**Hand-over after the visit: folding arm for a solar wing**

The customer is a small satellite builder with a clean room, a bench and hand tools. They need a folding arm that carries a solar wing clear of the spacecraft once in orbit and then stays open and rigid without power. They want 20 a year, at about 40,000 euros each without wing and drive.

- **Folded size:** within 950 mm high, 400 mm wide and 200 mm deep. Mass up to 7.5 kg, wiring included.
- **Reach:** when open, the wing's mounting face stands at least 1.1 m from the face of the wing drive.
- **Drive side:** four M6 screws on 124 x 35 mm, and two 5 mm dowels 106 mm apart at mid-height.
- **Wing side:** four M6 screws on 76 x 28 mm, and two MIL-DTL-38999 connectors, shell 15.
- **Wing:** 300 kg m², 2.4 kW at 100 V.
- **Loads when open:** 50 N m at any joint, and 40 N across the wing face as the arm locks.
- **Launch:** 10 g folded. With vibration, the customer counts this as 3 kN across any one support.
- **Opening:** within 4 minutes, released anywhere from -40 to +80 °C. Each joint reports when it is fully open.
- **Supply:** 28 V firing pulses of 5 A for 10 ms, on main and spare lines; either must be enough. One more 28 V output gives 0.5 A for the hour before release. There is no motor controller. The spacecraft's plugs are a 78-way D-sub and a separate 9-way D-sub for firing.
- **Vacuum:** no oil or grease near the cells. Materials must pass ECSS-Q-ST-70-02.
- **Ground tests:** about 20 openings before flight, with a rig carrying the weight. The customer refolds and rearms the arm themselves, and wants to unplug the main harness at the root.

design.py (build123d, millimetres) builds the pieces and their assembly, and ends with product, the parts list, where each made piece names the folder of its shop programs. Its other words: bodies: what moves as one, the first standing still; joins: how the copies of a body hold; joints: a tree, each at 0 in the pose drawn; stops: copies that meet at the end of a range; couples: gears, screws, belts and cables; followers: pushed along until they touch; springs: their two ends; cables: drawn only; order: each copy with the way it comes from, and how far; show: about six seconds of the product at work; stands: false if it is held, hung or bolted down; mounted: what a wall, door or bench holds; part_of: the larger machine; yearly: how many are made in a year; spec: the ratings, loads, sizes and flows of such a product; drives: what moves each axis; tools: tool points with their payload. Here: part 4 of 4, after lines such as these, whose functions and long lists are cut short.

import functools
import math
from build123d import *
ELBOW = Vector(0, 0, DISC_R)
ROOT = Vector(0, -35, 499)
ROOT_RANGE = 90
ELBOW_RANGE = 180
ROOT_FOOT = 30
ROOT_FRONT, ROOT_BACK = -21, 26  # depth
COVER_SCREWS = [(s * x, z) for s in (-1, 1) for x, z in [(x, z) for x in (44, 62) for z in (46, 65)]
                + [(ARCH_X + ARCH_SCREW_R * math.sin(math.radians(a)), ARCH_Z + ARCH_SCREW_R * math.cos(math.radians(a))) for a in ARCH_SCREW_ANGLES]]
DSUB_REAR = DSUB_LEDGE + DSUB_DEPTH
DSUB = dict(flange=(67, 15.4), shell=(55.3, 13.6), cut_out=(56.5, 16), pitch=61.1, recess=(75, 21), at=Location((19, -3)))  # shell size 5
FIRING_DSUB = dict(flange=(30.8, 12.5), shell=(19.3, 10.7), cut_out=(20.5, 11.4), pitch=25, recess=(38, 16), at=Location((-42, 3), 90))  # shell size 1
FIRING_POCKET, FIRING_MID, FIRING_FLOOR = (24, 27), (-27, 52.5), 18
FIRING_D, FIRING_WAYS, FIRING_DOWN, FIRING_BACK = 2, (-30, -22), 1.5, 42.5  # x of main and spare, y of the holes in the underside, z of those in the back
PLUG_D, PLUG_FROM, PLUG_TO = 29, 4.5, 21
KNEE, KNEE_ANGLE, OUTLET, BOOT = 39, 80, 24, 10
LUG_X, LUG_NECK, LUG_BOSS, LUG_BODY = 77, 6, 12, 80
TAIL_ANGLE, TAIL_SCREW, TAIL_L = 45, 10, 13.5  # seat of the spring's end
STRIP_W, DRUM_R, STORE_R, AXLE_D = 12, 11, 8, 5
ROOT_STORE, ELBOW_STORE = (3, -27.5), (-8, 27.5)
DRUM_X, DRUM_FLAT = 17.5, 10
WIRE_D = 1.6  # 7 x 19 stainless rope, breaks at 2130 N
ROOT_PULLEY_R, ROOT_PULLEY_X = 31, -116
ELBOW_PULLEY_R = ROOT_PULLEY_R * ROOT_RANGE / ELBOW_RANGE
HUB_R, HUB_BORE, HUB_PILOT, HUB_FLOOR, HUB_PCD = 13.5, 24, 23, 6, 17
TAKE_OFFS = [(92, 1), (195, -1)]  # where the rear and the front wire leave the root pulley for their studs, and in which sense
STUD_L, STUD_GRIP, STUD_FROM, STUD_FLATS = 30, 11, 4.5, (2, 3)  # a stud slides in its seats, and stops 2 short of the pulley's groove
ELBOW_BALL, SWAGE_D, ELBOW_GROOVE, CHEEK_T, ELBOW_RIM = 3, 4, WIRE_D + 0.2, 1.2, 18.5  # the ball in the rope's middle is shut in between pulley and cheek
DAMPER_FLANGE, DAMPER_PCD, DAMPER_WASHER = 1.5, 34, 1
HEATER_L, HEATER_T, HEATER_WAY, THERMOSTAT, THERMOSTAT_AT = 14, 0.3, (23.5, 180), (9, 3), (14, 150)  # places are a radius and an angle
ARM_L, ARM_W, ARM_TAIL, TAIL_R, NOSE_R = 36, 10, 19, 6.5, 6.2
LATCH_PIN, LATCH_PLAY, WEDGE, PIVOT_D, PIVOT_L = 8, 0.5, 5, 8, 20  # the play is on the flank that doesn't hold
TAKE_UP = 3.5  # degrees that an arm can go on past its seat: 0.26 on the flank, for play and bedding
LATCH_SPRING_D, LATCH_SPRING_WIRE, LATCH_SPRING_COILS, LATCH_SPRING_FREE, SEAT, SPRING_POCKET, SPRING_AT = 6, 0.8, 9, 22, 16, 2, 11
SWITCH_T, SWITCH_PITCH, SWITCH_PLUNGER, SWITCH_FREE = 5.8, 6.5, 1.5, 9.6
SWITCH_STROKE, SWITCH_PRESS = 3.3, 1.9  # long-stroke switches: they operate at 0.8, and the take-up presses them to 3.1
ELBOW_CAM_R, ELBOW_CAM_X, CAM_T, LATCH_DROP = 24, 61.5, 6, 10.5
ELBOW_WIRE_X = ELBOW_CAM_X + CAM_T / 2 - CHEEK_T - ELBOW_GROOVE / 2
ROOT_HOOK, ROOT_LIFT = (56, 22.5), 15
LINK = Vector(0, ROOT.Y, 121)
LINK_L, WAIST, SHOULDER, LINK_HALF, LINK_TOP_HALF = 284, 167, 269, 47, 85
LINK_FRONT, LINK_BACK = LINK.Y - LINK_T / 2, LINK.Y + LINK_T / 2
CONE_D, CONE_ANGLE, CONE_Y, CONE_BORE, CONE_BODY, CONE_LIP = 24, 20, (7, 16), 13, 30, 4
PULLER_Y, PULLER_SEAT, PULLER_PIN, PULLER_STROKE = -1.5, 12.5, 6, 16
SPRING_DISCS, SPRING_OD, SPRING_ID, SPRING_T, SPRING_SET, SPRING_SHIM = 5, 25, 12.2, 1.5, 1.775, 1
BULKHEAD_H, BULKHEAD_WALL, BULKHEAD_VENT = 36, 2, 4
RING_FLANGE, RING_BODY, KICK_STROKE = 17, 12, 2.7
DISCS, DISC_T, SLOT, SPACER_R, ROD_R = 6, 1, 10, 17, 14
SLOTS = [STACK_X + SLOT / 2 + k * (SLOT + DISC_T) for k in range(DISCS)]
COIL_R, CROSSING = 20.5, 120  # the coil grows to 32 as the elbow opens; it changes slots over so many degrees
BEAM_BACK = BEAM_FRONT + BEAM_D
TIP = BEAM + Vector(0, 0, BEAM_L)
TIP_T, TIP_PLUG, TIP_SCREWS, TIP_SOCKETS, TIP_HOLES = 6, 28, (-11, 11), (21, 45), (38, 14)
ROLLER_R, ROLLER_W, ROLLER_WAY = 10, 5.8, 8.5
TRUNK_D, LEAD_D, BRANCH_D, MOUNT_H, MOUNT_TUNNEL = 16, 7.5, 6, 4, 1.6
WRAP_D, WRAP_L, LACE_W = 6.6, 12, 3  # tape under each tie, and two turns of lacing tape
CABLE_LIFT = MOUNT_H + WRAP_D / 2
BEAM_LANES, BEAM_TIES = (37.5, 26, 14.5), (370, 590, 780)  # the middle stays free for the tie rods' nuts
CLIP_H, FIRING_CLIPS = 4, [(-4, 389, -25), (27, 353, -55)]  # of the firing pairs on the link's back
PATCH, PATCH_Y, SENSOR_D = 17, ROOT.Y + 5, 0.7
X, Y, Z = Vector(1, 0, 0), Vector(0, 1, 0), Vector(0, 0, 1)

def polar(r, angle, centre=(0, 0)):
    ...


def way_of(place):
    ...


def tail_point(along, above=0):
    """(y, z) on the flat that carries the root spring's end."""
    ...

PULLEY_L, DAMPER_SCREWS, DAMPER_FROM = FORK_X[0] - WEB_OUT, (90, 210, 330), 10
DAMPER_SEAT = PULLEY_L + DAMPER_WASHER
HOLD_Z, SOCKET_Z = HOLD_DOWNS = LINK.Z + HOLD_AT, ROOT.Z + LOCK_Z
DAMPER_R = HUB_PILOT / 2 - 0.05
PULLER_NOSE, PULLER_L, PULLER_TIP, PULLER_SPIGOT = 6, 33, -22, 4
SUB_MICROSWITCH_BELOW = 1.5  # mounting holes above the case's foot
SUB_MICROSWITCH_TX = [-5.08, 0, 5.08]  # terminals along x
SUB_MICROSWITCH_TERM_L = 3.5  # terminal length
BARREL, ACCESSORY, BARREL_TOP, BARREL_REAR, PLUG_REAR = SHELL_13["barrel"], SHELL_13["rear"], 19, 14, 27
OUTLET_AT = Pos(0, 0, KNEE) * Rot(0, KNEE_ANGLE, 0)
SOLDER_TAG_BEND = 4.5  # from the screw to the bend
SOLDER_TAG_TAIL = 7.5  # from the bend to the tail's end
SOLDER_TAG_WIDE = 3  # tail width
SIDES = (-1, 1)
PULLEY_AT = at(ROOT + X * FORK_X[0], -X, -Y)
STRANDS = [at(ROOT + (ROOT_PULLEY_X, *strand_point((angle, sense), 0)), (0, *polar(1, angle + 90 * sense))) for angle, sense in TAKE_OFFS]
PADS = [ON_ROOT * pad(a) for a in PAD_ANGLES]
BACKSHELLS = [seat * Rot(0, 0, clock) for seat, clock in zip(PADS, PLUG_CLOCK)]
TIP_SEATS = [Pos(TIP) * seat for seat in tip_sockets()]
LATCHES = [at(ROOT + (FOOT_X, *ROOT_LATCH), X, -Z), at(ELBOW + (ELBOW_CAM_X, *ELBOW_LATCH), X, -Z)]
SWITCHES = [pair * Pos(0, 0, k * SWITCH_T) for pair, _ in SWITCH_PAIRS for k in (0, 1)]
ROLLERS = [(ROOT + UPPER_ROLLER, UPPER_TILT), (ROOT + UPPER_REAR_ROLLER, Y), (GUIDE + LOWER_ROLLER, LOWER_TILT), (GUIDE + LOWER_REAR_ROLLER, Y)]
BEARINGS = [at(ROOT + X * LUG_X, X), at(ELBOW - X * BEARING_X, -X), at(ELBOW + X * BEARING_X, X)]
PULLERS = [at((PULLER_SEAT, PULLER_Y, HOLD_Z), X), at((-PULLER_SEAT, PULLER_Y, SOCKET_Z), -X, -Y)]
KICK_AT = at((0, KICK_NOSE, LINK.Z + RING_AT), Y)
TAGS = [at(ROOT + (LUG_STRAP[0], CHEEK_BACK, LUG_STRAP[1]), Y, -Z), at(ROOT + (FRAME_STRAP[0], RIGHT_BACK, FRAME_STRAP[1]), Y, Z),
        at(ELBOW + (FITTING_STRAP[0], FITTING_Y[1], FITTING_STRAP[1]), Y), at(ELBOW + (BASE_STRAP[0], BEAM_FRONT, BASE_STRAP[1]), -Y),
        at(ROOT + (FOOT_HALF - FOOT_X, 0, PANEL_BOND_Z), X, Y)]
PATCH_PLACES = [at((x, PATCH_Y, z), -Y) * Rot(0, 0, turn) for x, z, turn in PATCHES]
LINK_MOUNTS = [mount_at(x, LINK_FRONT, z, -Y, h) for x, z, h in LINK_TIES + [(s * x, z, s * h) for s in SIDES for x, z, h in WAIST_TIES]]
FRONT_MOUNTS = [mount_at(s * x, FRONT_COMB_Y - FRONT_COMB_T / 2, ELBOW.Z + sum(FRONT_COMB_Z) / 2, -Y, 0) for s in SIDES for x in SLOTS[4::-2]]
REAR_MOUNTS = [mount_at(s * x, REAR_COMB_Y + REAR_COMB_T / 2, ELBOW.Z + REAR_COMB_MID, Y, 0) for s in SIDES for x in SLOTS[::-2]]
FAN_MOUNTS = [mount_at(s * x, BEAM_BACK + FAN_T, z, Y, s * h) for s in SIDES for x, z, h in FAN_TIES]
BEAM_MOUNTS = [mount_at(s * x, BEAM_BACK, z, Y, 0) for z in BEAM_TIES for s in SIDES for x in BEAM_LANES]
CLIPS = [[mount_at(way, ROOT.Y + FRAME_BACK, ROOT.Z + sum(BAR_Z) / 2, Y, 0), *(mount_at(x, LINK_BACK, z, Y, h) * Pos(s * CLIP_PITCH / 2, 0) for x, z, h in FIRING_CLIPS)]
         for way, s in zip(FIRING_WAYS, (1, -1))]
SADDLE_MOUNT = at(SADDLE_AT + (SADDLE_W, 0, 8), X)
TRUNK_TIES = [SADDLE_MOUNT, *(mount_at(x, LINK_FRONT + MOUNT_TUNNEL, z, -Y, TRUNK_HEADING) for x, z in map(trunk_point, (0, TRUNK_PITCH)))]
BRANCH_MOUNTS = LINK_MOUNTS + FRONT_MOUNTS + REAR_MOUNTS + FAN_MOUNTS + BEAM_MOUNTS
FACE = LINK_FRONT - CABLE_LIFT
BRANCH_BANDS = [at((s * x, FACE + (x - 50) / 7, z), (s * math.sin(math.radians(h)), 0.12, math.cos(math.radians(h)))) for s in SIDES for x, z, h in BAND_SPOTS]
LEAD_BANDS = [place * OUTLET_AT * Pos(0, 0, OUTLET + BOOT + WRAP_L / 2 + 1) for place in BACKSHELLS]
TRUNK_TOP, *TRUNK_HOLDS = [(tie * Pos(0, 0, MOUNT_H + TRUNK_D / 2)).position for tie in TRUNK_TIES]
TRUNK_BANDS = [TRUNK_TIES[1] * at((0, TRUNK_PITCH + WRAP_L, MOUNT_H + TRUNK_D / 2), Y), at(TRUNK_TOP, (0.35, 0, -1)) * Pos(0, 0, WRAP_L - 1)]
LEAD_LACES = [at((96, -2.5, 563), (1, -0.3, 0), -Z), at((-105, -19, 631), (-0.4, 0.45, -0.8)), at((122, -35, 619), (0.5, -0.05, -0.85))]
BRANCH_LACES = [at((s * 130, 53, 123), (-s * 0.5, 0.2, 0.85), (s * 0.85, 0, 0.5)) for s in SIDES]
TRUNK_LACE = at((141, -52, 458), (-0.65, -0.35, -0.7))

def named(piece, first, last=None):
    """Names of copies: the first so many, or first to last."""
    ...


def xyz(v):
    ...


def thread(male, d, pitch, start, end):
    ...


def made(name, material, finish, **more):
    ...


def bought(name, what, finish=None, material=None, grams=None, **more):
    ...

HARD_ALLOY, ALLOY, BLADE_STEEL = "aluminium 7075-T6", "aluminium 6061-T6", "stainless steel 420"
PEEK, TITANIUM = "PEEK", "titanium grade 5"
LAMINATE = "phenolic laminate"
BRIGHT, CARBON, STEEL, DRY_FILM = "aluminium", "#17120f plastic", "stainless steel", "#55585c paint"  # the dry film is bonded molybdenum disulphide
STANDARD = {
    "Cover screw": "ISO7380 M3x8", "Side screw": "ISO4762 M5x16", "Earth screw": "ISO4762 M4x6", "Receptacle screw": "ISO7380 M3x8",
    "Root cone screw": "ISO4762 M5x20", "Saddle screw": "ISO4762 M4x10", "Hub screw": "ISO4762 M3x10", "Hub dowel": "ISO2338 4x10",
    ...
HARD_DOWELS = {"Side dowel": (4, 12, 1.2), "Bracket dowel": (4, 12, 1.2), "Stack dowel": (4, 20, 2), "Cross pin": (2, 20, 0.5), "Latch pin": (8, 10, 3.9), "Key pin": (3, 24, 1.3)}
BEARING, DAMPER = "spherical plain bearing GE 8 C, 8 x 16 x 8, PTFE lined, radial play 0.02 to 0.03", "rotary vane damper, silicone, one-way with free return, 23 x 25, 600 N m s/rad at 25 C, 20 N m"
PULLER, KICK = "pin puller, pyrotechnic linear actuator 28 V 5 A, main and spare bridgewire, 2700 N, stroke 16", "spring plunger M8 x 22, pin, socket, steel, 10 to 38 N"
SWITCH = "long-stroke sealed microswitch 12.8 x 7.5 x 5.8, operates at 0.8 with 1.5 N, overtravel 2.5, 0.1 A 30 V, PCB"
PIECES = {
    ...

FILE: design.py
    **made("Beam", LAMINATE, CARBON), **made("Fan plate", "aluminium 5052-H32", BRIGHT), **made("Tip fitting", ALLOY, BRIGHT),
    **made("Root cone", HARD_ALLOY, DRY_FILM), **made("Beam socket", TITANIUM, DRY_FILM), **made("Spring sleeve", BLADE_STEEL, STEEL),
    **made("Pulley cheek", HARD_ALLOY, "black anodised aluminium"), **made("Trunk bracket", HARD_ALLOY, "black anodised aluminium"),
    **made("Cone shim", "stainless steel 304", STEEL), **made("Rope keeper", "stainless steel 304", STEEL),
    **{name: {"bought": size, "finish": STEEL} for name, size in STANDARD.items()},
    **bought("Receptacle", "circular connector MIL-DTL-38999 III, square flange receptacle, shell 13, 22 contacts, 5 A 600 V", "nickel", "aluminium", 18, threads=[thread(True, BARREL, 2.54, PLUG_FROM, BARREL_TOP)]),
    **bought("Wing receptacle", "circular connector MIL-DTL-38999 III, square flange receptacle, shell 15, 19 socket contacts, 7.5 A 600 V", "nickel", "aluminium", 24),
    **bought("Plug", "circular connector MIL-DTL-38999 III, plug, shell 13, 22 contacts, 5 A 600 V", "#4a443c paint", "aluminium", 28,
             threads=[thread(False, BARREL, 2.54, PLUG_FROM, BARREL_TOP), thread(True, ACCESSORY, 1, PLUG_TO, PLUG_REAR)]),
    **bought("Backshell", "angled backshell AS85049, shell 13", "#6b655c paint", "aluminium", 26, threads=[thread(False, ACCESSORY, 1, PLUG_TO + 0.5, PLUG_REAR)]),
    **bought("Boot", "wrap of polyimide tape", "#e0a812 plastic", "polyimide", 1),
    **bought("Lock tie", "cable tie 2.5 x 160, nylon, 80 N", "black plastic", "pa66", 0.4, flexible=True),
    **bought("Marker tie", "cable tie 3.6 x 200, nylon, 180 N", "white plastic", "pa66", 0.8, flexible=True),
    **bought("Spacecraft socket", "D-sub socket, 78 contacts, shell 5, 5 A 300 V", "gold", "brass", 18), **bought("Firing socket", "D-sub socket, 9 contacts, shell 1, 7.5 A 300 V", "gold", "brass", 6),
    **bought("Socket screw", "female screw lock for D-sub, M3 x 5.5 stud, 4-40 UNC inside", STEEL, "stainless steel", 1, threads=[thread(True, 3, 0.5, -5.5, 0)]),
    **bought("Firing plug", "screened right-angle plug, keyed, 4 contacts, 7.5 A, M8 coupling", "nickel", "stainless steel", 4, threads=[thread(False, 8, 0.5, 0.5, PULLER_SPIGOT)]),
    **bought("Disc spring", "disc spring DIN 2093 A, 25 x 12.2 x 1.5, 2930 N", "blackened steel", "spring steel 51CrV4", 4.4),
    **bought("Spring shim", "shim ring 18 x 25 x 1, hardened, DIN 988", STEEL, "hardened steel", 1.9),
    **bought("Core splice", "foaming epoxy resin, core splice", "#c9b98a plastic", "epoxy resin", 17),
    **bought("Socket potting", "filled epoxy resin, liquid shim", "#8d8a80 plastic", "epoxy resin", 3),
    **bought("Cone potting", "syntactic epoxy potting resin", "#c9b98a plastic", "epoxy resin", 14), **bought("Insert potting", "syntactic epoxy potting resin", "#c9b98a plastic", "epoxy resin", 7),
    **bought("Temperature sensor", "thermocouple under a patch of polyimide tape", "#f0b010 plastic", "polyimide", 0.2),
    **bought("Bush", "wrapped composite bush 6 x 8 x 4", "bronze", "steel, PTFE lined", 0.6),
    **bought("Damper case", DAMPER, STEEL, "titanium", 48), **bought("Damper rotor", DAMPER, STEEL, "stainless steel", 16),
    **bought("Damper heater", "polyimide foil heater 28 V 10 W, 14 x 72, with thermal fuse", "#a8681c plastic", "polyimide", 0.5),
    **bought("Thermostat", "sealed bimetal thermostat 9 x 3, closes under 10 C, 1 A 28 V", STEEL, "stainless steel", 0.9),
    **bought("Damper washer", "insulating washer 3.2 x 7 x 1, glass epoxy", "#9aa67a plastic", "glass epoxy", 0.06),
    **bought("Wire stud", "swaged wire rope stud M3 x 30, with flats", STEEL, "stainless steel", 1.6, threads=[thread(True, 3, 0.5, STUD_FLATS[1] - STUD_L, -12)]),
    **bought("Swaged ball", "swaged wire rope ball 4", STEEL, "stainless steel", 0.25),
    **bought("Bearing ring", BEARING, STEEL, "stainless steel 440C", 4), **bought("Bearing ball", BEARING, STEEL, "stainless steel 440C", 4),
    **bought("Retaining ring", "retaining ring for a 16 bore, without lugs, groove 16.8 x 1.1", STEEL, "spring steel", 0.5, flexible=True),
    **bought("Root spring", "laminated constant-torque spring, 21 leaves 12 x 0.11, 2.0 N m", "#41444d paint", "stainless spring steel 301", 38, flexible=True),
    **bought("Elbow spring", "laminated constant-torque spring, 14 leaves 12 x 0.11, 1.3 N m", "#41444d paint", "stainless spring steel 301", 28, flexible=True),
    **bought("Kick-off body", KICK, "blackened steel", "mild steel", 5.4, threads=[thread(True, 8, 1.25, -22, 0)]), **bought("Kick-off pin", KICK, STEEL, "hardened steel", 0.5),
    **bought("Roller screw", "shoulder screw 5 x 6, M4, low head", STEEL, "stainless steel", 2.3, threads=[thread(True, 4, 0.7, -7, 0)]),
    **bought("Latch pivot", "hardened pull dowel 8 m6 x 20, M5, 440C, ISO 8735", STEEL, "hardened steel, 58 HRC", 6.4, threads=[thread(False, 5, 0.8, PIVOT_L, PIVOT_L - 8.5)]),
    **{name: bought(name, f"hardened dowel pin {d} m6 x {length}, 440C, ISO 8734", STEEL, "hardened steel, 58 HRC", grams)[name] for name, (d, length, grams) in HARD_DOWELS.items()},
    **bought("Switch case", SWITCH, "black plastic", "pbt", 0.45), **bought("Switch plunger", SWITCH, "red plastic", "pbt", 0.01), **bought("Switch terminals", SWITCH, "silver-plated", "brass", 0.066),
    **bought("Spool washer", "large washer ISO7093 M5, 15 x 1", STEEL, "stainless steel", 1.2),
    **bought("Pin puller body", PULLER, STEEL, "stainless steel", 52, threads=[thread(True, 10, 1, -PULLER_NOSE, 0), thread(True, 8, 0.5, PULLER_L, PULLER_L + PULLER_SPIGOT)]),
    **bought("Pin puller pin", PULLER, STEEL, "stainless steel", 8),
    **bought("Snubber pad", "self-adhesive silicone bumper 10 x 3", "#9a4030 rubber", "silicone", 0.3),
    **bought("Bond tag", "solder tag M3, straight", "tinned", "brass, tinned", 0.1),
    **bought("Grommet", "bonded grommet for a hole of 4, bore 2.2, 5 long", "black plastic", "PEEK", 0.06),
    **bought("Tie mount", "bonded cable tie mount 11 x 9 x 4", "black plastic", "PEEK", 0.6), **bought("Firing clip", "bonded clip for a cable of 2, 7 x 6 x 4", "black plastic", "PEEK", 0.2),
    **{name: bought(name, "polyimide tape, 12 wide", "#a8681c plastic", "polyimide", grams, flexible=True)[name]
       for name, grams in (("Tape wrap", 0.05), ("Branch band", 0.05), ("Lead band", 0.06), ("Trunk band", 0.13))},
    **{name: bought(name, "braided lacing tape 1.5, aramid, tied in a knot", "black plastic", "aramid", grams, flexible=True)[name]
       for name, grams in (("Branch lacing", 0.03), ("Lead lacing", 0.03), ("Trunk lacing", 0.06))},
    **bought("Branch tie", "cable tie 2.5 x 100, PEEK", "black plastic", "PEEK", 0.2, flexible=True),
    **bought("Trunk tie", "cable tie 2.5 x 160, nylon, 80 N", "black plastic", "pa66", 0.3, flexible=True),
}

ON_LINK_TIES, ALL_TIES, ALL_CLIPS = len(LINK_MOUNTS + FRONT_MOUNTS), len(BRANCH_MOUNTS), len(CLIPS[0] + CLIPS[1])
BODIES = {
    "root": ["Root housing-1"],
    "link": [*(f"{n}-1" for n in ("Hinge frame", "Flexure foot", "Fixed foot", "Link core", "Edge closure", "Guide insert", "Hold-down cone", "Hold-down cap", "Cap washer",
                                  "Cap screw", "Ring insert", "Kick-off body", "Upper guide", "Lower guide", "Link fitting", "Damper shaft", "Cross pin", "Damper rotor",
                                  "Root pin", "Bearing spacer", "Root nut", "Root axle", "Root spring", "Bearing ball", "Elbow stop screw", "Root catch",
                                  "Core splice", "Cone potting", "Insert potting", "Pin puller body", "Firing plug", "Trunk bracket", "Trunk band", "Trunk lacing")),
             *(n for piece in ("Link skin", "Link edge", "Foot dowel", "Upper guide screw", "Guide dowel", "Lower guide screw", "Foot screw", "Catch screw", "Trunk screw", "Elbow axle",
                               "Elbow spring", "Front comb") for n in named(piece, 2)),
             *(n for piece in ("Roller screw", "Rope keeper", "Front comb screw") for n in named(piece, 4)), *(f"Latch {piece}-2" for piece in ("pivot", "washer", "screw", "spring")),
             *(n for piece in ("Switch case", "Switch terminals", "Switch screw") for n in named(piece, 3, 4)), "Tappet-3",
             *(n for piece in ("Bearing ring", "Retaining ring", "Bond tag", "Tag screw") for n in named(piece, 2, 3)),
             *named("Firing clip", ALL_CLIPS), *named("Branch band", len(BRANCH_BANDS)), *named("Trunk tie", 2, 3),
             *named("Skin screw", 14), *named("Tie base", 3), "Stop nut-2", "Bond tag-5", "Tag screw-5", *named("Tie mount", ON_LINK_TIES), *(n for piece in ("Branch tie", "Tape wrap") for n in named(piece, ON_LINK_TIES))],
    "beam": [*(f"{n}-1" for n in ("Beam", "Beam fitting", "Stop finger", "Finger dowel", "Elbow pulley", "Pulley cheek", "Swaged ball", "Elbow cam", "Fan plate", "Tip fitting")),
             *(n for piece in ("Bulkhead", "Beam socket", "Socket potting", "Key pin", "Spring shim", "Spring sleeve", "Tie rod", "Rod nut") for n in named(piece, 2)), *named("Disc spring", 2 * SPRING_DISCS),
             *(n for piece in ("Elbow spring screw", "Output drum", "Elbow pin", "Elbow nut", "Finger screw", "Spool flange", "Spool shaft", "Spool washer", "Spool screw",
                               "Spool rod", "Spool nut", "Spool arm", "Rear comb", "Fan screw", "Snubber post", "Snubber pad", "Branch lacing") for n in named(piece, 2)),
             *(n for piece in ("Stack dowel", "Spool arm screw", "Rear comb screw", "Tip screw") for n in named(piece, 4)),
             *named("Stack screw", 6), *named("Disc spacer", 2 * DISCS), *named("Guide disc", 2 * DISCS), *named("Bearing ball", 2, 3), *named("Wing receptacle", 2), *named("Receptacle screw", 17, 24),
             "Bond tag-4", "Tag screw-4", *named("Tie mount", ON_LINK_TIES + 1, ALL_TIES), *(n for piece in ("Branch tie", "Tape wrap") for n in named(piece, ON_LINK_TIES + 1, ALL_TIES))],
    "puller pin": ["Pin puller pin-1"],
    "root puller pin": ["Pin puller pin-2"],
    "kick-off pin": ["Kick-off pin-1"],
    "root latch": ["Latch arm-1", "Latch pin-1", "Tappet-1"],
    "elbow latch": ["Latch arm-2", "Latch pin-2", "Tappet-2"],
    "root storage drum": ["Root storage drum-1"],
    "elbow storage drum": ["Elbow storage drum-1"],
    **{f"roller {k}": [f"Guide roller-{k}"] for k in range(1, 5)},
    **{f"switch {k}": [f"Switch plunger-{k}"] for k in range(1, 5)},
}


def joins(kind, one, many):
    return [[n, one, kind] for n in many]


MOUNTED_ON = (["Link skin-2"] * len(LINK_MOUNTS) + [f"{comb} comb-{k}" for comb in ("Front", "Rear") for k in (1, 2) for _ in range(3)] + ["Fan plate-1"] * len(FAN_MOUNTS)
              + ["Beam-1"] * len(BEAM_MOUNTS) + ["Harness saddle-1"])
ROUND_CORE, POTS = ["Link edge-1", "Link edge-2", "Guide insert-1", "Link fitting-1", "Flexure foot-1", "Fixed foot-1"], ["Cone potting-1", "Insert potting-1"]
IN_PANEL = ["Link core-1", "Edge closure-1", *ROUND_CORE, *POTS]
JOINS = [
    *joins("glue", "Link skin-1", IN_PANEL + ["Hold-down cone-1"]), *joins("glue", "Link skin-2", IN_PANEL + ["Ring insert-1", *named("Tie base", 3)]),
    *joins("glue", "Core splice-1", ["Link core-1", *ROUND_CORE]), *joins("glue", "Link core-1", POTS), ["Hold-down cone-1", POTS[0], "glue"], ["Ring insert-1", POTS[1], "glue"],
    *joins("glue", "Beam-1", ["Beam fitting-1", "Tip fitting-1", *named("Bulkhead", 2), *named("Snubber post", 2)]),
    *[join for k in (1, 2) for join in joins("glue", f"Socket potting-{k}", [f"Beam socket-{k}", f"Bulkhead-{k}", "Beam-1"])],
    *joins("glue", "Damper case-1", ["Damper heater-1", "Thermostat-1"]), *joins("glue", "Root housing-1", named("Grommet", 4)), ["Grommet-5", "Root pulley-1", "glue"],
    *[[clip, "Link skin-1" if k % len(CLIPS[0]) else "Hinge frame-1", "glue"] for k, clip in enumerate(named("Firing clip", ALL_CLIPS))],
    *[[f"Snubber pad-{k}", f"Snubber post-{k}", "glue"] for k in (1, 2)], *[[f"Boot-{k}", f"Backshell-{k}", "glue"] for k in range(1, 5)],
    *[[f"Tie mount-{k}", host, "glue"] for k, host in enumerate(MOUNTED_ON, 1)],
    *[[tie, f"Tie mount-{k}", "tie"] for k, tie in enumerate(named("Branch tie", ALL_TIES) + ["Trunk tie-1"], 1)], *joins("tie", "Trunk bracket-1", named("Trunk tie", 2, 3)),
    *[[f"Branch tie-{k}", f"Tape wrap-{k}", "tie"] for k in range(1, ALL_TIES + 1)],
    *[[f"Lock tie-{k}", f"Backshell-{k}", "tie"] for k in range(1, 5)], ["Marker tie-1", "Plug-4", "tie"],
    ["Kick-off body-1", "Ring insert-1", "glue"], *[[f"Elbow spring screw-{k}", f"Elbow pin-{k}", "glue"] for k in (1, 2)],  # thread locker
    *[[f"Tappet-{k}", host, "glue"] for k, host in enumerate([*named("Latch arm", 2), "Root catch-1"], 1)],  # thread locker, once set
    *joins("press", "Root housing-1", named("Side dowel", 4) + named("Bracket dowel", 2)), *joins("press", "Root fork-1", named("Bush", 2) + named("Hub dowel", 2)),
    ["Latch pivot-1", "Latch bracket-1", "press"], ["Latch pivot-2", "Link fitting-1", "press"], *[[f"Key pin-{k}", f"Beam socket-{k}", "press"] for k in (1, 2)],
    *joins("press", "Hinge frame-1", ["Cross pin-1", "Root axle-1", *named("Foot dowel", 2), *named("Guide dowel", 2)]),
    ["Bearing ring-1", "Root lug-1", "press"], *joins("press", "Link fitting-1", ["Bearing ring-3", *named("Elbow axle", 2)]),
    ["Retaining ring-1", "Root lug-1", "snap"], *joins("snap", "Link fitting-1", named("Retaining ring", 2, 3)),
    *joins("press", "Beam fitting-1", ["Finger dowel-1", *named("Stack dowel", 4)]), *[[f"Latch pin-{k}", f"Latch arm-{k}", "press"] for k in (1, 2)],
]


def joint(name, kind, on, point, axis, span=None, moves=None, **more):
    return {"name": name, "type": kind, "on": on, "moves": moves or name, "at": xyz(point), "axis": xyz(axis), **({"range": span} if span else {}), **more}


RELEASED = {"release": PULLER_STROKE, "root release": PULLER_STROKE}
JOINTS = [
    joint("root hinge", "hinge", "root", ROOT, X, [0, ROOT_RANGE], "link", after=RELEASED),
    joint("elbow", "hinge", "link", ELBOW, -X, [0, ELBOW_RANGE], "beam", after=RELEASED),
    joint("release", "slide", "link", PULLERS[0].position, way_of(PULLERS[0]), [0, PULLER_STROKE], "puller pin"),
    joint("root release", "slide", "root", PULLERS[1].position, way_of(PULLERS[1]), [0, PULLER_STROKE], "root puller pin"),
    joint("kick-off pin", "slide", "link", KICK_AT.position, Y, [0, KICK_STROKE]),
    joint("root latch", "hinge", "root", LATCHES[0].position, X, [-ROOT_LIFT, 0]),
    joint("elbow latch", "hinge", "link", LATCHES[1].position, X, [0, LATCH_DROP + TAKE_UP]),
    joint("root storage drum", "hinge", "link", ROOT + (LUG_X, *ROOT_STORE), X),
    joint("elbow storage drum", "hinge", "link", ELBOW + (0, *ELBOW_STORE), X),
    *[joint(f"roller {k}", "hinge", "link", centre, way) for k, (centre, way) in enumerate(ROLLERS, 1)],
    *[joint(f"switch {k}", "slide", "root" if k < 3 else "link", (place * Pos(-SWITCH_PLUNGER, SWITCH_FREE, SWITCH_T / 2)).position, -Plane(place).y_dir, [0, SWITCH_STROKE]) for k, place in enumerate(SWITCHES, 1)],
]


# ---- Cables
def cable(d, finish, *stations):
    """Stations are (body, point) or (body, point, direction); a missing direction is that of the circle through the neighbours."""
    points = [Vector(s[1]) for s in stations]

    def heading(k):
        if len(stations[k]) > 2:
            return Vector(stations[k][2])
        before, after = points[k] - points[max(k - 1, 0)], points[min(k + 1, len(points) - 1)] - points[k]
        return before * after.length ** 2 + after * before.length ** 2 if before.length and after.length else before + after

    return {"d": d, "finish": finish, "through": [[s[0], xyz(points[k]), xyz(heading(k).normalized())] for k, s in enumerate(stations)]}


def on(body, *points):
    return [(body, p) for p in points]


def tied(body, mount, sense):
    return body, (mount * Pos(0, 0, CABLE_LIFT)).position, Plane(mount).y_dir * sense


def wrapped(body, centre, r, angles, sense):
    """Stations round an axis along x; sense 1 runs anticlockwise as seen from the right."""
    return [(body, centre + (0, *polar(r, a)), (0, *polar(sense, a + 90))) for a in angles]


def banded(body, band, sense=1, length=WRAP_L):
    return [(body, (band * Pos(0, 0, s * sense * length / 2)).position, way_of(band) * sense) for s in SIDES]


def laced(body, lace):
    return banded(body, lace, length=LACE_W)


def lead(k, *rest):
    outlet = BACKSHELLS[k] * OUTLET_AT
    return cable(LEAD_D, HARNESS, ("root", (outlet * Pos(0, 0, 2)).position, way_of(outlet)), *banded("root", LEAD_BANDS[k]), *rest)


def branch(s, k, *upper):
    """Branch k, counted from the outside, on side s: down the link, about one and a half times round the spool, and up the beam to the tip."""
    n, slot = k + 3 * (s > 0), SLOTS[4 - 2 * k]
    lie = lambda runs: on("link", *((s * x, FACE + max(0, x - 50) / 7, z) for x, z in runs[k]))
    above = lie(([(36.5, 250), (38, 227), (49, 201)], [(22.5, 250), (27, 220), (44, 192)], [(11.5, 248), (19, 214), (39, 185)]))
    below = lie(([(90, 171), (110, 158)], [(88, 160)], []))
    coil = []
    for a in range(195, 706, 51):
        across = min(max((a - 450) / CROSSING + 0.5, 0), 1)
        drift = s * (SLOT + DISC_T) / math.radians(CROSSING) / COIL_R * (0 < across < 1)
        coil.append(("link" if a < 450 else "beam", ELBOW + (s * (slot + across * (SLOT + DISC_T)), *polar(COIL_R, a)), (drift, *polar(1, a + 90))))
    socket = TIP_SEATS[s > 0].position + (s * (4 - 4 * k), 4 if k == 1 else -2, -BARREL_REAR)
    return cable(BRANCH_D, HARNESS, *upper, tied("link", LINK_MOUNTS[6 + n], -1), *above, *banded("link", BRANCH_BANDS[n]), *below, tied("link", FRONT_MOUNTS[n], -1), *coil,
                 tied("beam", REAR_MOUNTS[n], 1), *laced("beam", BRANCH_LACES[s > 0]) * (k == 0), tied("beam", FAN_MOUNTS[n], 1), ("beam", (s * BEAM_LANES[k], BEAM_BACK + CABLE_LIFT, 215), Z),
                 *(tied("beam", BEAM_MOUNTS[6 * row + n], 1) for row in range(len(BEAM_TIES))), ("beam", socket, Z))


def past(roller, axis, side, way):
    """Where the wire lies on a roller, running that way."""
    radial = axis.cross(way).normalized()
    return "link", roller + radial * math.copysign(ROLLER_WAY, radial.X * side), axis.cross(radial) * math.copysign(1, axis.cross(radial).dot(way))


def span(*stations):
    """Adds the ends of the straight runs between stations, so that a taut wire is drawn straight."""
    out = [stations[0]]
    for a, b in zip(stations, stations[1:]):
        way = (Vector(b[1]) - Vector(a[1])).normalized()
        out += [("link", Vector(a[1]) + way * 8, way), ("link", Vector(b[1]) - way * 8, way), b]
    return out


def pigtail(seat, x, *way):
    """From the back of a connector on the arch to the back of the spacecraft's socket."""
    y = DSUB["at"].position.Y
    return cable(PIGTAIL_D, LEADS, ("root", (seat * Pos(0, 0, -BARREL_REAR)).position, -way_of(seat)), *on("root", *(ROOT + (a, y, z) for a, z in way)), ("root", ROOT + (x, y, DSUB_REAR), -Z))

def firing_pairs(k):
    """Main (k = 0) or spare, from the firing socket to each puller. The link's pair crosses the root hinge through its axis, where it bends on about 20."""
    x, s, (x0, y0, _) = FIRING_WAYS[k], 2 * k - 1, FIRING_DSUB["at"].position
    rise = lambda y, lean: [("root", ROOT + (x0 + 1.4 * s, y, DSUB_REAR), Z), ("root", ROOT + ((x0 + 1.4 * s + x) / 2, y + lean, DSUB_REAR + 6.5 + 2 * k), (1, lean / 5, 0))]
    plug = lambda body, n, side: (body, (PULLERS[n] * Pos(1.5 * s * side, 4.5 * side, PULLER_L + 7.5)).position, -Plane(PULLERS[n]).y_dir * side)
    clipped = [("link", (clip * Pos(0, t * 3, CLIP_H / 2)).position, -Plane(clip).y_dir) for clip in CLIPS[k] for t in (1, -1)]
    return [cable(FIRING_D, HARNESS, *rise(y0 - 3 - 3 * k, 1), *(("root", ROOT + (x, FIRING_DOWN, z), -Z) for z in (FIRING_BACK, ROOT_FOOT - 2)), ("link", ROOT + (x, 4, -20), -Z), *clipped[:2],
                  ("link", (x + 11, LINK_BACK + 2, LINK.Z + LINK_L + 2), (0.3, 0.1, -1)), *clipped[2:], plug("link", 0, 1)),
            cable(FIRING_D, HARNESS, *rise(y0 + 3 - 3 * k, 2), *(("root", ROOT + (x, y, FIRING_BACK), Y) for y in (FIRING_FLOOR, ROOT_BACK + 1)),
                  ("root", ROOT + (x - 10, ROOT_BACK + 12 + s, FIRING_BACK - 4 - s * 2), -X), plug("root", 1, -1))]


def heater_wires():
    """Heater and thermostat in series, through the pulley's web and up the fork to the first lead."""
    spot = lambda r, angle, z: ("root", (PULLEY_AT * Pos(*polar(r, angle), z)).position)
    (r, a), gap, face = HEATER_WAY, PULLEY_L + DAMPER_WASHER / 2, DAMPER_SEAT + DAMPER_FLANGE + 1.2
    way = lambda turn: [(*spot(r, a + turn, z), X) for z in (PULLEY_L - 1, PULLEY_L - 6)]
    out = lambda angle: [(*spot(DAMPER_R + 0.4, angle, PULLEY_L - 0.5), -X), spot(HUB_BORE / 2 + 1, angle, gap), spot(15, angle, gap), spot(21, angle, gap)]
    return [cable(0.6, LEADS, *out(a + 3), *way(1.2)),
            cable(0.6, LEADS, *out(a - 40), spot(22.5, a - 40, face - 1.3), spot(18, a - 38, face)),
            cable(0.6, LEADS, spot(17.5, a - 20, face), spot(22, a - 7, face - 0.5), *way(-1.2)),
            cable(1.6, HARNESS, way(0)[1], *on("root", *(ROOT + p for p in ((-102, 17, 1), (-93, 14, 8), (-89.5, 16, 22), (-88.5, 24, 33), (-86, 24, 48), (-91, 33, 61)))), ("root", LEAD_BEND))]


def sensor_wire(k, *loop):
    """A thermocouple's twin wire, whose end lies in the fold of its tape."""
    outlet = (BACKSHELLS[0] * OUTLET_AT * Pos(0, 0, OUTLET + BOOT)).position
    return cable(SENSOR_D, "#5a3c14 plastic", ("root", outlet), *on("root", *((x, PATCH_Y, z) for x, z in loop)),
                 *(("root", (PATCH_PLACES[k] * Pos(0, y)).position, -Plane(PATCH_PLACES[k]).y_dir) for y in (PATCH / 2 + 1, 0, -PATCH / 2 - 1)))


def tag_eye(body, k):
    return body, (TAGS[k] * Pos(SOLDER_TAG_BEND + SOLDER_TAG_TAIL - SOLDER_TAG_WIDE / 2, 0, 1)).position, Plane(TAGS[k]).x_dir * (1 - 2 * (k % 2)) + way_of(TAGS[k]) * (0.5 - k % 2)


def switch_wires(k, body, splice, way):
    """COM and NO of the two switches of a latch, to the splice of their cable."""
    return [cable(0.8, LEADS, (body, (place * Pos(x, -SUB_MICROSWITCH_BELOW - SUB_MICROSWITCH_TERM_L, SWITCH_T / 2)).position, -Plane(place).y_dir), (body, splice, way))
            for place in SWITCHES[2 * k:2 * k + 2] for x in SUB_MICROSWITCH_TX[:2]]


HARNESS, WIRE, LEADS, BRAID = "#14110f rubber", "stainless steel", "white plastic", "tinned"
PIGTAIL_D, SIGNAL_D, STRAP_D = 3.5, 2.4, 1.5
ROOT_SPLICE, ELBOW_SPLICE, REAR = ROOT + (84, 70, 54), Vector(64, -60, 105), LINK_BACK + 2.5
ROOT_WHEEL, ELBOW_WHEEL = ROOT + X * ROOT_PULLEY_X, ELBOW - X * ELBOW_WIRE_X
DOWN_TRUNK = -Plane(TRUNK_TIES[1]).y_dir
BEHIND, LEAD_BEND = ROOT.Y + ROOT_BACK + 8, Vector(-110, 4, 564)
MERGE = TRUNK_TOP + (-6, 0, 16)
SPLIT = TRUNK_HOLDS[0] + DOWN_TRUNK * 6

# Electrics. The arm has no board, motor or stop button: the spacecraft feeds it through the two D-sub sockets, and its safe plug cuts the release.
#   Wing power, 100 V, 4 A a pair, from the wing's strings: 12 pairs of AWG 20 in the six branches, trunk and connectors 1 to 4, main and spare keyed apart;
#     each core has two contacts of its connector and of the large D-sub. Half the pairs are spare: the wing gives 2.4 kW.
#   Release, 28 V, 5 A for 10 ms, from the spacecraft's fused arm-and-fire relays, through the firing socket alone: a main and a spare screened pair to
#     each puller, each pair to a bridgewire of its own; either fires it. They run apart from each other, share no bundle, hole or plug with other cores, and
#     none crosses the elbow.
#   Damper heater, 28 V, 0.36 A, from a fused output of the spacecraft, through connector 1 and the thermostat; it is on for an hour before release.
#   Status, 28 V, 5 mA, to four inputs of the spacecraft: COM and NO of each switch, one four-core cable a hinge. The root's switches report
#     the hinge at its stop, through connector 1; the elbow's report its latch, through the trunk and connector 4.
#   Three thermocouples, to the test rack through connector 1 too. Braids bond both hinges and the link, from the beam to the earth screw.
# Bundles are drawn as single cables that end where they merge, and the spots of adhesive that hold the thin ones are left out
CABLES = [
    pigtail(PADS[0], 1, (-30, 81), (-5, 75)), pigtail(PADS[1], 11, (-6, 86)), pigtail(PADS[2], 21), pigtail(PADS[3], 31, (33, 72)),
    sensor_wire(0, (-108, 606), (-107, 634), (-120, 664), (-146, 673), (-166, 659)), sensor_wire(1, (-136, 603), (-162, 619), (-175, 646), (-160, 670), (-141, 668)), sensor_wire(2, (-118, 603)),
    *switch_wires(0, "root", ROOT_SPLICE, X), *switch_wires(1, "link", ELBOW_SPLICE, Z),
    cable(SIGNAL_D, HARNESS, ("root", ROOT_SPLICE, X), ("root", ROOT + (93, 60, 56), -Y), ("root", ROOT + (96, 45, 60)), ("root", ROOT + (106, 31, 63.5), (1, -1, 0))),
    cable(SIGNAL_D, HARNESS, ("link", ELBOW_SPLICE, Z), ("link", (65, -52, 113), Y), *on("link", (65, -36, 113), (60, -20, 121), (46, -13, 140), (36, REAR, 190), (36, REAR, 290), (62, REAR, 358), (85.5, -18.5, 384), (90, -40, 392), (90, -57, 401)), ("link", SPLIT, (-0.4, -0.1, 1))),
    *firing_pairs(0), *firing_pairs(1), *heater_wires(),
    cable(STRAP_D, BRAID, tag_eye("root", 0), ("root", ROOT + (LUG_X, 33, 40), -Z), ("link", ROOT + (LUG_X, 24, -23), (0, -0.4, -1)), tag_eye("link", 1)),
    cable(STRAP_D, BRAID, tag_eye("link", 2), ("link", (-4, -5, 104)), ("link", (2, 5, 74), -Z), ("link", (1, -1, 55)), ("link", ELBOW, (0, 0.6, -1)), ("beam", (-2, 16, 58), Z), ("beam", (-2, 7, 78)), tag_eye("beam", 3)),
    cable(STRAP_D, BRAID, tag_eye("link", 4), ("link", (-51, REAR - 1.5, 407), (0.3, 0.8, -0.6)), ("link", (-48, REAR, 395)), ("link", (-46, REAR, 370)), ("link", (-36, REAR, 290), -Z), ("link", (-20, REAR, 190)), ("link", (-16, REAR + 1, 126)), tag_eye("link", 2)[:2]),
    lead(0, *on("root", (-123, 0, 570), LEAD_BEND, (-72, BEHIND, 570)), ("root", (0, BEHIND, 586), X), ("root", (80, BEHIND, 563), X), *laced("root", LEAD_LACES[0]), ("root", (120, -15, 562)),
         ("root", MERGE + (-2, 4, -4), (0.6, -0.3, -0.7))),
    lead(1, *laced("root", LEAD_LACES[1]), *on("root", (-108, -9, 609), (-97, -2, 586)), ("root", (-68, BEHIND, 579), X), ("root", (0, BEHIND, 594), X), ("root", (85, BEHIND, 571), X), ("root", (120, -14, 569)),
         ("root", MERGE + (2, 4, 0), (0.6, -0.3, -0.7))),
    lead(2, ("root", (103, -32, 641)), *laced("root", LEAD_LACES[2]), ("root", (132, -36, 590)), ("root", MERGE + (2, -3, 0), (0.3, 0, -1))),
    lead(3, ("root", (129, -6, 570)), ("root", MERGE + (-1, 5, -2), (0.4, -0.9, -0.3))),
    cable(TRUNK_D, HARNESS, ("root", MERGE, (0.3, 0, -1)), *banded("root", TRUNK_BANDS[1]), *laced("link", TRUNK_LACE), *banded("link", TRUNK_BANDS[0], -1),
          *(("link", p, DOWN_TRUNK) for p in (*TRUNK_HOLDS[::-1], SPLIT))),
    branch(-1, 0, ("link", SPLIT + (0, 0, 5), (-1, 0, -0.35)), ("link", (53, FACE - 1, 410)), ("link", (19, FACE, 406)), tied("link", LINK_MOUNTS[0], -1), *on("link", (-36, FACE, 376), (-49, FACE, 354), (-51.5, FACE, 326))),
    branch(-1, 1, ("link", SPLIT + (0, -4, 2), (-1, 0, -0.35)), ("link", (53, FACE - 3, 403)), ("link", (19, FACE, 398)), ("link", (-2, FACE, 391)), tied("link", LINK_MOUNTS[1], -1), *on("link", (-40, FACE, 350), (-40, FACE, 317))),
    branch(-1, 2, ("link", SPLIT + (0, 3, 0), (-1, 0, -0.4)), ("link", (53, FACE - 2, 395)), ("link", (27, FACE, 373)), ("link", (5, FACE, 362)), tied("link", LINK_MOUNTS[2], -1), *on("link", (-31, FACE, 331), (-25, FACE, 302))),
    branch(1, 0, ("link", SPLIT + (4, 0, -4), (-0.8, 0, -0.7)), ("link", (75, FACE - 1, 385)), tied("link", LINK_MOUNTS[5], -1)),
    branch(1, 1, ("link", SPLIT + (1, -4, -3), (-1, 0, -0.7)), ("link", (63, FACE - 1, 385)), tied("link", LINK_MOUNTS[4], -1), ("link", (40, FACE, 316))),
    branch(1, 2, ("link", SPLIT + (1, 3, -3), (-1, 0, -0.6)), ("link", (52, FACE - 1, 386)), tied("link", LINK_MOUNTS[3], -1), ("link", (28, FACE, 316))),
    cable(WIRE_D, WIRE, ("root", (STRANDS[1] * Pos(0, 0, STUD_FROM + STUD_GRIP)).position, -way_of(STRANDS[1])), ("root", STRANDS[1].position, -way_of(STRANDS[1])),
          *span(*wrapped("link", ROOT_WHEEL, ROOT_PULLEY_R, [199], 1), past(*ROLLERS[0], -1, -Z), past(*ROLLERS[2], 1, -Z), *wrapped("link", ELBOW_WHEEL, ELBOW_PULLEY_R, [178], 1)),
          *wrapped("link", ELBOW_WHEEL, ELBOW_PULLEY_R, [225, 270, 315], 1), *wrapped("beam", ELBOW_WHEEL, ELBOW_PULLEY_R, [ELBOW_BALL], 1)),
    cable(WIRE_D, WIRE, *wrapped("beam", ELBOW_WHEEL, ELBOW_PULLEY_R, [ELBOW_BALL], 1),
          *span(*wrapped("link", ELBOW_WHEEL, ELBOW_PULLEY_R, [ELBOW_BALL + 4], 1), past(*ROLLERS[3], 1, Z), past(*ROLLERS[1], -1, Z), *wrapped("link", ROOT_WHEEL, ROOT_PULLEY_R, [2], 1)),
          *wrapped("root", ROOT_WHEEL, ROOT_PULLEY_R, [45, TAKE_OFFS[0][0]], 1), ("root", (STRANDS[0] * Pos(0, 0, STUD_FROM + STUD_GRIP)).position, way_of(STRANDS[0]))),
]

# ---- Order of assembly
def put(copies, way=None, travel=30, **more):
    step = {"put": [copies] if isinstance(copies, str) else copies, **more}
    return {**step, "from": xyz(Vector(way).normalized()), "travel": travel} if way is not None else step


def put_along(copies, *moves):
    return put(copies, path=[xyz(m) for m in moves])


def each_side(piece, per_side, travel=30, way=X, first=1):
    """The left copies from the left, then the right ones from the right."""
    return [put(named(piece, first + k * per_side, first + (k + 1) * per_side - 1), way * s, travel) for k, s in enumerate(SIDES)]


def group(name, *steps):
    return {"group": name, "steps": list(steps)}


def bearing_steps(k):
    out = way_of(BEARINGS[k - 1])
    return [put([f"Bearing ring-{k}", f"Bearing ball-{k}"], out, 16), put(f"Retaining ring-{k}", out, 10)]


def socket_steps(k, seat):
    return [put(f"Receptacle-{k}" if k <= len(PADS) else f"Wing receptacle-{k - len(PADS)}", way_of(seat), 20), put(named("Receptacle screw", 4 * k - 3, 4 * k), way_of(seat))]


def latch_steps(k):
    return [group(f"latch {k}", put(f"Latch arm-{k}"), put(f"Latch pin-{k}", X, 12), put(f"Tappet-{k}", -Y, 12)),
            put(f"Latch spring-{k}", -Y, 4), put(f"@latch {k}", (X, -Y)[k - 1], 30), put(f"Latch pivot-{k}", X, 22), put(f"Latch washer-{k}", X, 5), put(f"Latch screw-{k}", X, 10),
            *(put([f"Switch case-{n}", f"Switch plunger-{n}", f"Switch terminals-{n}"], X, 15) for n in ((2, 1), (3, 4))[k - 1]), put(named("Switch screw", 2 * k - 1, 2 * k), X, 20)]


def roller_steps(*numbers):
    return [put(f"{piece}-{k}", ROLLERS[k - 1][1], 15) for k in numbers for piece in ("Rope keeper", "Guide roller", "Roller screw")]


def strand_steps(k):
    out = way_of(STRANDS[k - 1])
    return [put(f"Spring seat-{2 * k - 1}", out, 6), group(f"spring {k}", put(f"Tension spring-{k}"), put(f"Spring seat-{2 * k}", out, 9)), put_along(f"@spring {k}", out * 9, X * 15),
            put(f"Wire stud-{k}", -out, STUD_L + 4), put_along(f"Tension nut-{k}", out * 8.5, X * 15)]


def hold_down_steps(k):
    stack = [f"Spring shim-{k}", *named("Disc spring", SPRING_DISCS * (k - 1) + 1, SPRING_DISCS * k), f"Spring sleeve-{k}", f"Rod nut-{k}"]
    return [group(f"socket {k}", put(f"Beam socket-{k}"), put(f"Key pin-{k}", X, 30), put(f"Tie rod-{k}", -Y, 55), *(put(n, Y, 30) for n in stack)), put(f"@socket {k}", -Y, 55)]


def puller_steps(k):
    out = way_of(PULLERS[k - 1])
    return [put([f"Pin puller body-{k}", f"Pin puller pin-{k}"], out, 60), put(f"Firing plug-{k}", out, 15)]


def spool_steps(k, s):
    out = X * s
    return [group(f"spool {k}", put(f"Spool flange-{k}"), put(f"Spool shaft-{k}", -out, 85)), put(f"@spool {k}", out, 15), put(named("Stack screw", 3 * k - 2, 3 * k), out, 80),
            put(f"Spool rod-{k}", out, 10),
            *(put(f"{piece}-{n}", out, 80) for n in range(DISCS * (k - 1) + 1, DISCS * k + 1) for piece in ("Disc spacer", "Guide disc")),
            *(put(f"{piece}-{k}", out, 15) for piece in ("Spool washer", "Spool screw", "Spool arm", "Spool nut")), put(named("Spool arm screw", 2 * k - 1, 2 * k), out, 15)]


def mount_steps(first, last):
    places = BRANCH_MOUNTS + [SADDLE_MOUNT]
    return [put([f"Tie mount-{k}" for k in range(first, last + 1) if way_of(places[k - 1]).dot(way) > 0.9], way, 3) for way in (-Y, Y, X)
            if any(way_of(places[k - 1]).dot(way) > 0.9 for k in range(first, last + 1))]


ORDER = [
    put("Root housing-1"),
    *(step for k, seat in enumerate(PADS, 1) for step in socket_steps(k, seat)),
    put(named("Grommet", 2), -Z, 6), put(named("Grommet", 3, 4), Y, 6),
    put(["Spacecraft socket-1", "Firing socket-1"], -Z, 15), put(named("Socket screw", 4), -Z, 15), put("Root cover-1", -Y, 10), put(named("Cover screw", len(COVER_SCREWS)), -Y, 10),
    *each_side("Side dowel", 2, 10), put(named("Bracket dowel", 2), Y, 10), put("Cone shim-1", Y, 5), put("Root cone-1", Y, 10), put(named("Root cone screw", 4), Y, 20),
    group("fork", put("Root fork-1"), *each_side("Bush", 1, 10), put(named("Hub dowel", 2), -X, 10), put("Earth screw-1", -Y, 10)),
    put("@fork", -X, 10),
    group("lug", put("Root lug-1"), *bearing_steps(1)), put("@lug", X, 10), *each_side("Side screw", 3),
    put("Harness post-1", X, 12), put("Harness saddle-1", X, 10), put("Saddle screw-1", X), *mount_steps(ALL_TIES + 1, ALL_TIES + 1),
    group("link",
          put("Link skin-1"), put(named("Link edge", 2), -Y, 40), put(["Link core-1", "Guide insert-1"], -Y, 40), put("Edge closure-1", -Y, 40),
          group("link fitting", put("Link fitting-1"), *bearing_steps(2), *bearing_steps(3), put("Elbow storage drum-1", Y, 40), *each_side("Elbow axle", 1, 45),
                put("Elbow stop screw-1", -Y, 15), put("Stop nut-2", -Y, 10), put("Bond tag-3", Y, 10), put("Tag screw-3", Y, 10)),
          put("@link fitting", -Y, 60), put(["Flexure foot-1", "Fixed foot-1"], -Y, 40), put(["Core splice-1", *POTS], in_place="poured"), put("Link skin-2", -Y, 10),
          put(named("Skin screw", 6), -Y, 12), put(named("Skin screw", 7, 14), Y, 12), put("Bond tag-5", X, 5), put("Tag screw-5", X, 10),
          put("Hold-down cone-1", Y, 45), put("Ring insert-1", -Y, 65), put(["Kick-off body-1", "Kick-off pin-1"], Y, 25), put(named("Tie base", 3), -Y, 5),
          put("Hold-down cap-1", -Y, 10), put("Cap washer-1", -Y, 5), put("Cap screw-1", -Y, 52),
          group("frame", put("Hinge frame-1"), put(named("Foot dowel", 2), Y, 15), put(named("Guide dowel", 2), -X, 10), put("Upper guide-1", -X, 10), put(named("Upper guide screw", 2), -X),
                put("Root storage drum-1", Y), put("Root axle-1", X, 25), put("Bond tag-2", Y, 10), put("Tag screw-2", Y, 10)),
          put("@frame", -Y, 10), put(named("Foot screw", 2), Y, 38), put("Root catch-1", Y, 10), put(named("Catch screw", 2), Y, 25), put("Tappet-3", Y, 12),
          put("Trunk bracket-1", -Y, 5), put(named("Trunk screw", 2), -Y, 15),
          put("Lower guide-1", -X, 10), put(named("Lower guide screw", 2), -X, 20), *roller_steps(1, 2, 3, 4),
          *each_side("Front comb", 1, 10), *each_side("Front comb screw", 2, 20), *mount_steps(1, ON_LINK_TIES), put(named("Firing clip", ALL_CLIPS), Y, 3)),
    put("@link", -Z, 40),
    put("Root pin-1", -X, 32), put("Bearing spacer-1", X, 16), put("Root nut-1", X, 10), put("Damper shaft-1", -X, 45), put("Cross pin-1", -Y, 25),
    put("Root spring-1", in_place="wound"), put("Root spring screw-1", (0, *polar(1, TAIL_ANGLE)), 10), put("Bond tag-1", Y, 10), put("Tag screw-1", Y, 10),
    group("root pulley", put("Root pulley-1"), put("Grommet-5", X, 6), group("anchor", put("Wire anchor-1"), *strand_steps(1), *strand_steps(2)), put("@anchor", -X, 15), put(named("Anchor screw", 2), -X, 10)),
    put("@root pulley", -X, 35), put(named("Hub screw", 4), -X, 35), put(named("Damper washer", 3), -X, 5),
    group("damper", put(["Damper case-1", "Damper rotor-1"]), put("Damper heater-1", X, 22), put("Thermostat-1", -X, 5)), put("@damper", -X, 25), put(named("Damper screw", 3), -X, 10),
    group("latch bracket", put("Latch bracket-1"), group("stop", put("Root stop bolt-1"), put("Stop nut-1", Z, 15)), put("@stop", -Z, 12), *latch_steps(1)),
    put("@latch bracket", Y, 10), put(named("Bracket screw", 2), Y, 22),
    *(put_along(f"Output drum-{k}", X * -s * 9, -Z * 30) for k, s in enumerate(SIDES, 1)),
    group("beam",
          put("Beam fitting-1"), put("Finger dowel-1", -Z, 10), put("Stop finger-1", -Z, 12), put(named("Finger screw", 2), -Z, 27), put("Bond tag-4", -Y, 10), put("Tag screw-4", -Y, 10),
          put("Beam-1", Z, 45), *(put(f"Bulkhead-{k}", Z, TIP.Z - z + BULKHEAD_H) for k, z in enumerate(HOLD_DOWNS, 1)),
          put("Tip fitting-1", Z, 32), *each_side("Tip screw", 2, 12), *(step for k, seat in enumerate(TIP_SEATS, 5) for step in socket_steps(k, seat)),
          *each_side("Rear comb", 1, 10), *each_side("Rear comb screw", 2, 20), put("Fan plate-1", Y, 10), put(named("Fan screw", 2), Y, 15),
          *hold_down_steps(1), *hold_down_steps(2), put(named("Snubber post", 2), -Y, 10), put(named("Snubber pad", 2), -Y, 5), *mount_steps(ON_LINK_TIES + 1, ALL_TIES)),
    put("@beam", Y, 70),
    *each_side("Elbow pin", 1, 55), *(put_along(f"Elbow nut-{k}", X * -s * 7, -Z * 25) for k, s in enumerate(SIDES, 1)),
    put(named("Elbow spring", 2), in_place="wound"), put(named("Elbow spring screw", 2), Y, 20),
    *puller_steps(1), *puller_steps(2), put(named("Socket potting", 2), in_place="poured"),
    *each_side("Stack dowel", 2, 22), put("Elbow pulley-1", -X, 15), put("Swaged ball-1", -X, 8), put("Pulley cheek-1", -X, 10), put("Elbow cam-1", X, 15), *latch_steps(2),
    *spool_steps(1, -1), *spool_steps(2, 1),
    *(put(f"{piece}-{k}", way_of(seat), 20) for k, seat in enumerate(PADS, 1) for piece in ("Plug", "Backshell")),
    *(put(f"Boot-{k}", way_of(place * OUTLET_AT), 10) for k, place in enumerate(BACKSHELLS, 1)), put(named("Temperature sensor", 3), -Y, 5),
    put([*named("Tape wrap", ALL_TIES), *named("Branch band", len(BRANCH_BANDS)), *named("Lead band", len(LEAD_BANDS)), *named("Trunk band", 2)], in_place="wound"),
    put([*named("Lock tie", 4), "Marker tie-1", *named("Branch tie", ALL_TIES), *named("Trunk tie", 3), *named("Branch lacing", 2), *named("Lead lacing", len(LEAD_LACES)), "Trunk lacing-1"], in_place="tied"),
]

product = {
    "name": "Folding solar-wing deployment arm",
    "yearly": 20,
    "part_of": "spacecraft solar wing",
    "stands": False,
    "mounted": ["Root housing-1"],
    "pieces": PIECES,
    "bodies": BODIES,
    "joins": JOINS,
    "joints": JOINTS,
    "stops": [{"joint": "root hinge", "at": 0, "between": ["Beam socket-2", "Root cone-1"]},
              {"joint": "elbow", "at": 0, "between": ["Beam socket-1", "Hold-down cone-1"]},
              {"joint": "root hinge", "at": ROOT_RANGE, "between": ["Root catch-1", "Root stop bolt-1"]},
              {"joint": "elbow", "at": ELBOW_RANGE, "between": ["Stop finger-1", "Elbow stop screw-1"]}],
    "couples": [{"follows": "elbow", "drive": "root hinge", "ratio": ROOT_PULLEY_R / ELBOW_PULLEY_R, "cable": True}],
    "followers": [{"joint": "root latch", "between": ["Latch pin-1", "Root catch-1"], "toward": 1}, {"joint": "elbow latch", "between": ["Latch pin-2", "Elbow cam-1"], "toward": 1},
                  {"joint": "kick-off pin", "between": ["Kick-off pin-1", "Beam-1"], "toward": 1},
                  *[{"joint": f"switch {k}", "between": [f"Switch plunger-{k}", "Tappet-3" if k < 3 else "Tappet-2"], "toward": -1} for k in range(1, 5)]],
    "springs": [{"copy": "Root spring-1", "from": ["link", xyz(ROOT + (LUG_X, *polar(STORE_R, 270, ROOT_STORE)))], "to": ["root", xyz(ROOT + (LUG_X, *tail_point(TAIL_SCREW + 3)))]},
                *[{"copy": f"Elbow spring-{k}", "from": ["link", xyz(ELBOW + (s * DRUM_X, *polar(STORE_R, 90, ELBOW_STORE)))], "to": ["beam", xyz(ELBOW + (s * DRUM_X, DRUM_FLAT, 3))]} for k, s in enumerate(SIDES, 1)],
                *[{"copy": f"Latch spring-{k}", "from": [f"{name} latch", xyz((place * Pos(-SPRING_AT, TAIL_R - SPRING_POCKET)).position)], "to": [body, xyz((place * Pos(-SPRING_AT, SEAT + SPRING_POCKET)).position)]}
                  for k, (name, body, place) in enumerate(zip(("root", "elbow"), ("root", "link"), LATCHES), 1)]],
    # The hinges are driven by their springs; only the two releases are commanded.
    "drives": [{"joint": name, "by": [f"Pin puller body-{k}", f"Pin puller pin-{k}"], "rated": 2700, "peak": 2700, "speed": 1600} for k, name in enumerate(RELEASED, 1)],
    "tools": [{"on": "Tip fitting-1", "at": xyz(TIP + Z * TIP_T), "payload_kg": 0}],  # the load is a weightless wing of 300 kg m2, which hangs on a rig in ground tests
    "cables": CABLES,
    "order": ORDER,
    "show": [{"move": RELEASED, "seconds": 0.6}, {"move": {"root hinge": ROOT_RANGE}, "seconds": 5}],
    "spec": {"grams": 6200, "volts": 100, "hot": {"Damper heater-1": 30},
             "loads": [{"joint": "root hinge", "newton_metres": 50}, {"joint": "elbow", "newton_metres": 50},
                       {"on": "Tip fitting-1", "newtons": 40, "way": xyz(Y), "at": xyz(TIP + Z * TIP_T)},  # the wing, as it latches
                       {"on": "Root cone-1", "newtons": 3000, "way": xyz(-Z), "at": [0, sum(CONE_Y) / 2, SOCKET_Z]}]},  # the folded arm at 10 g
}
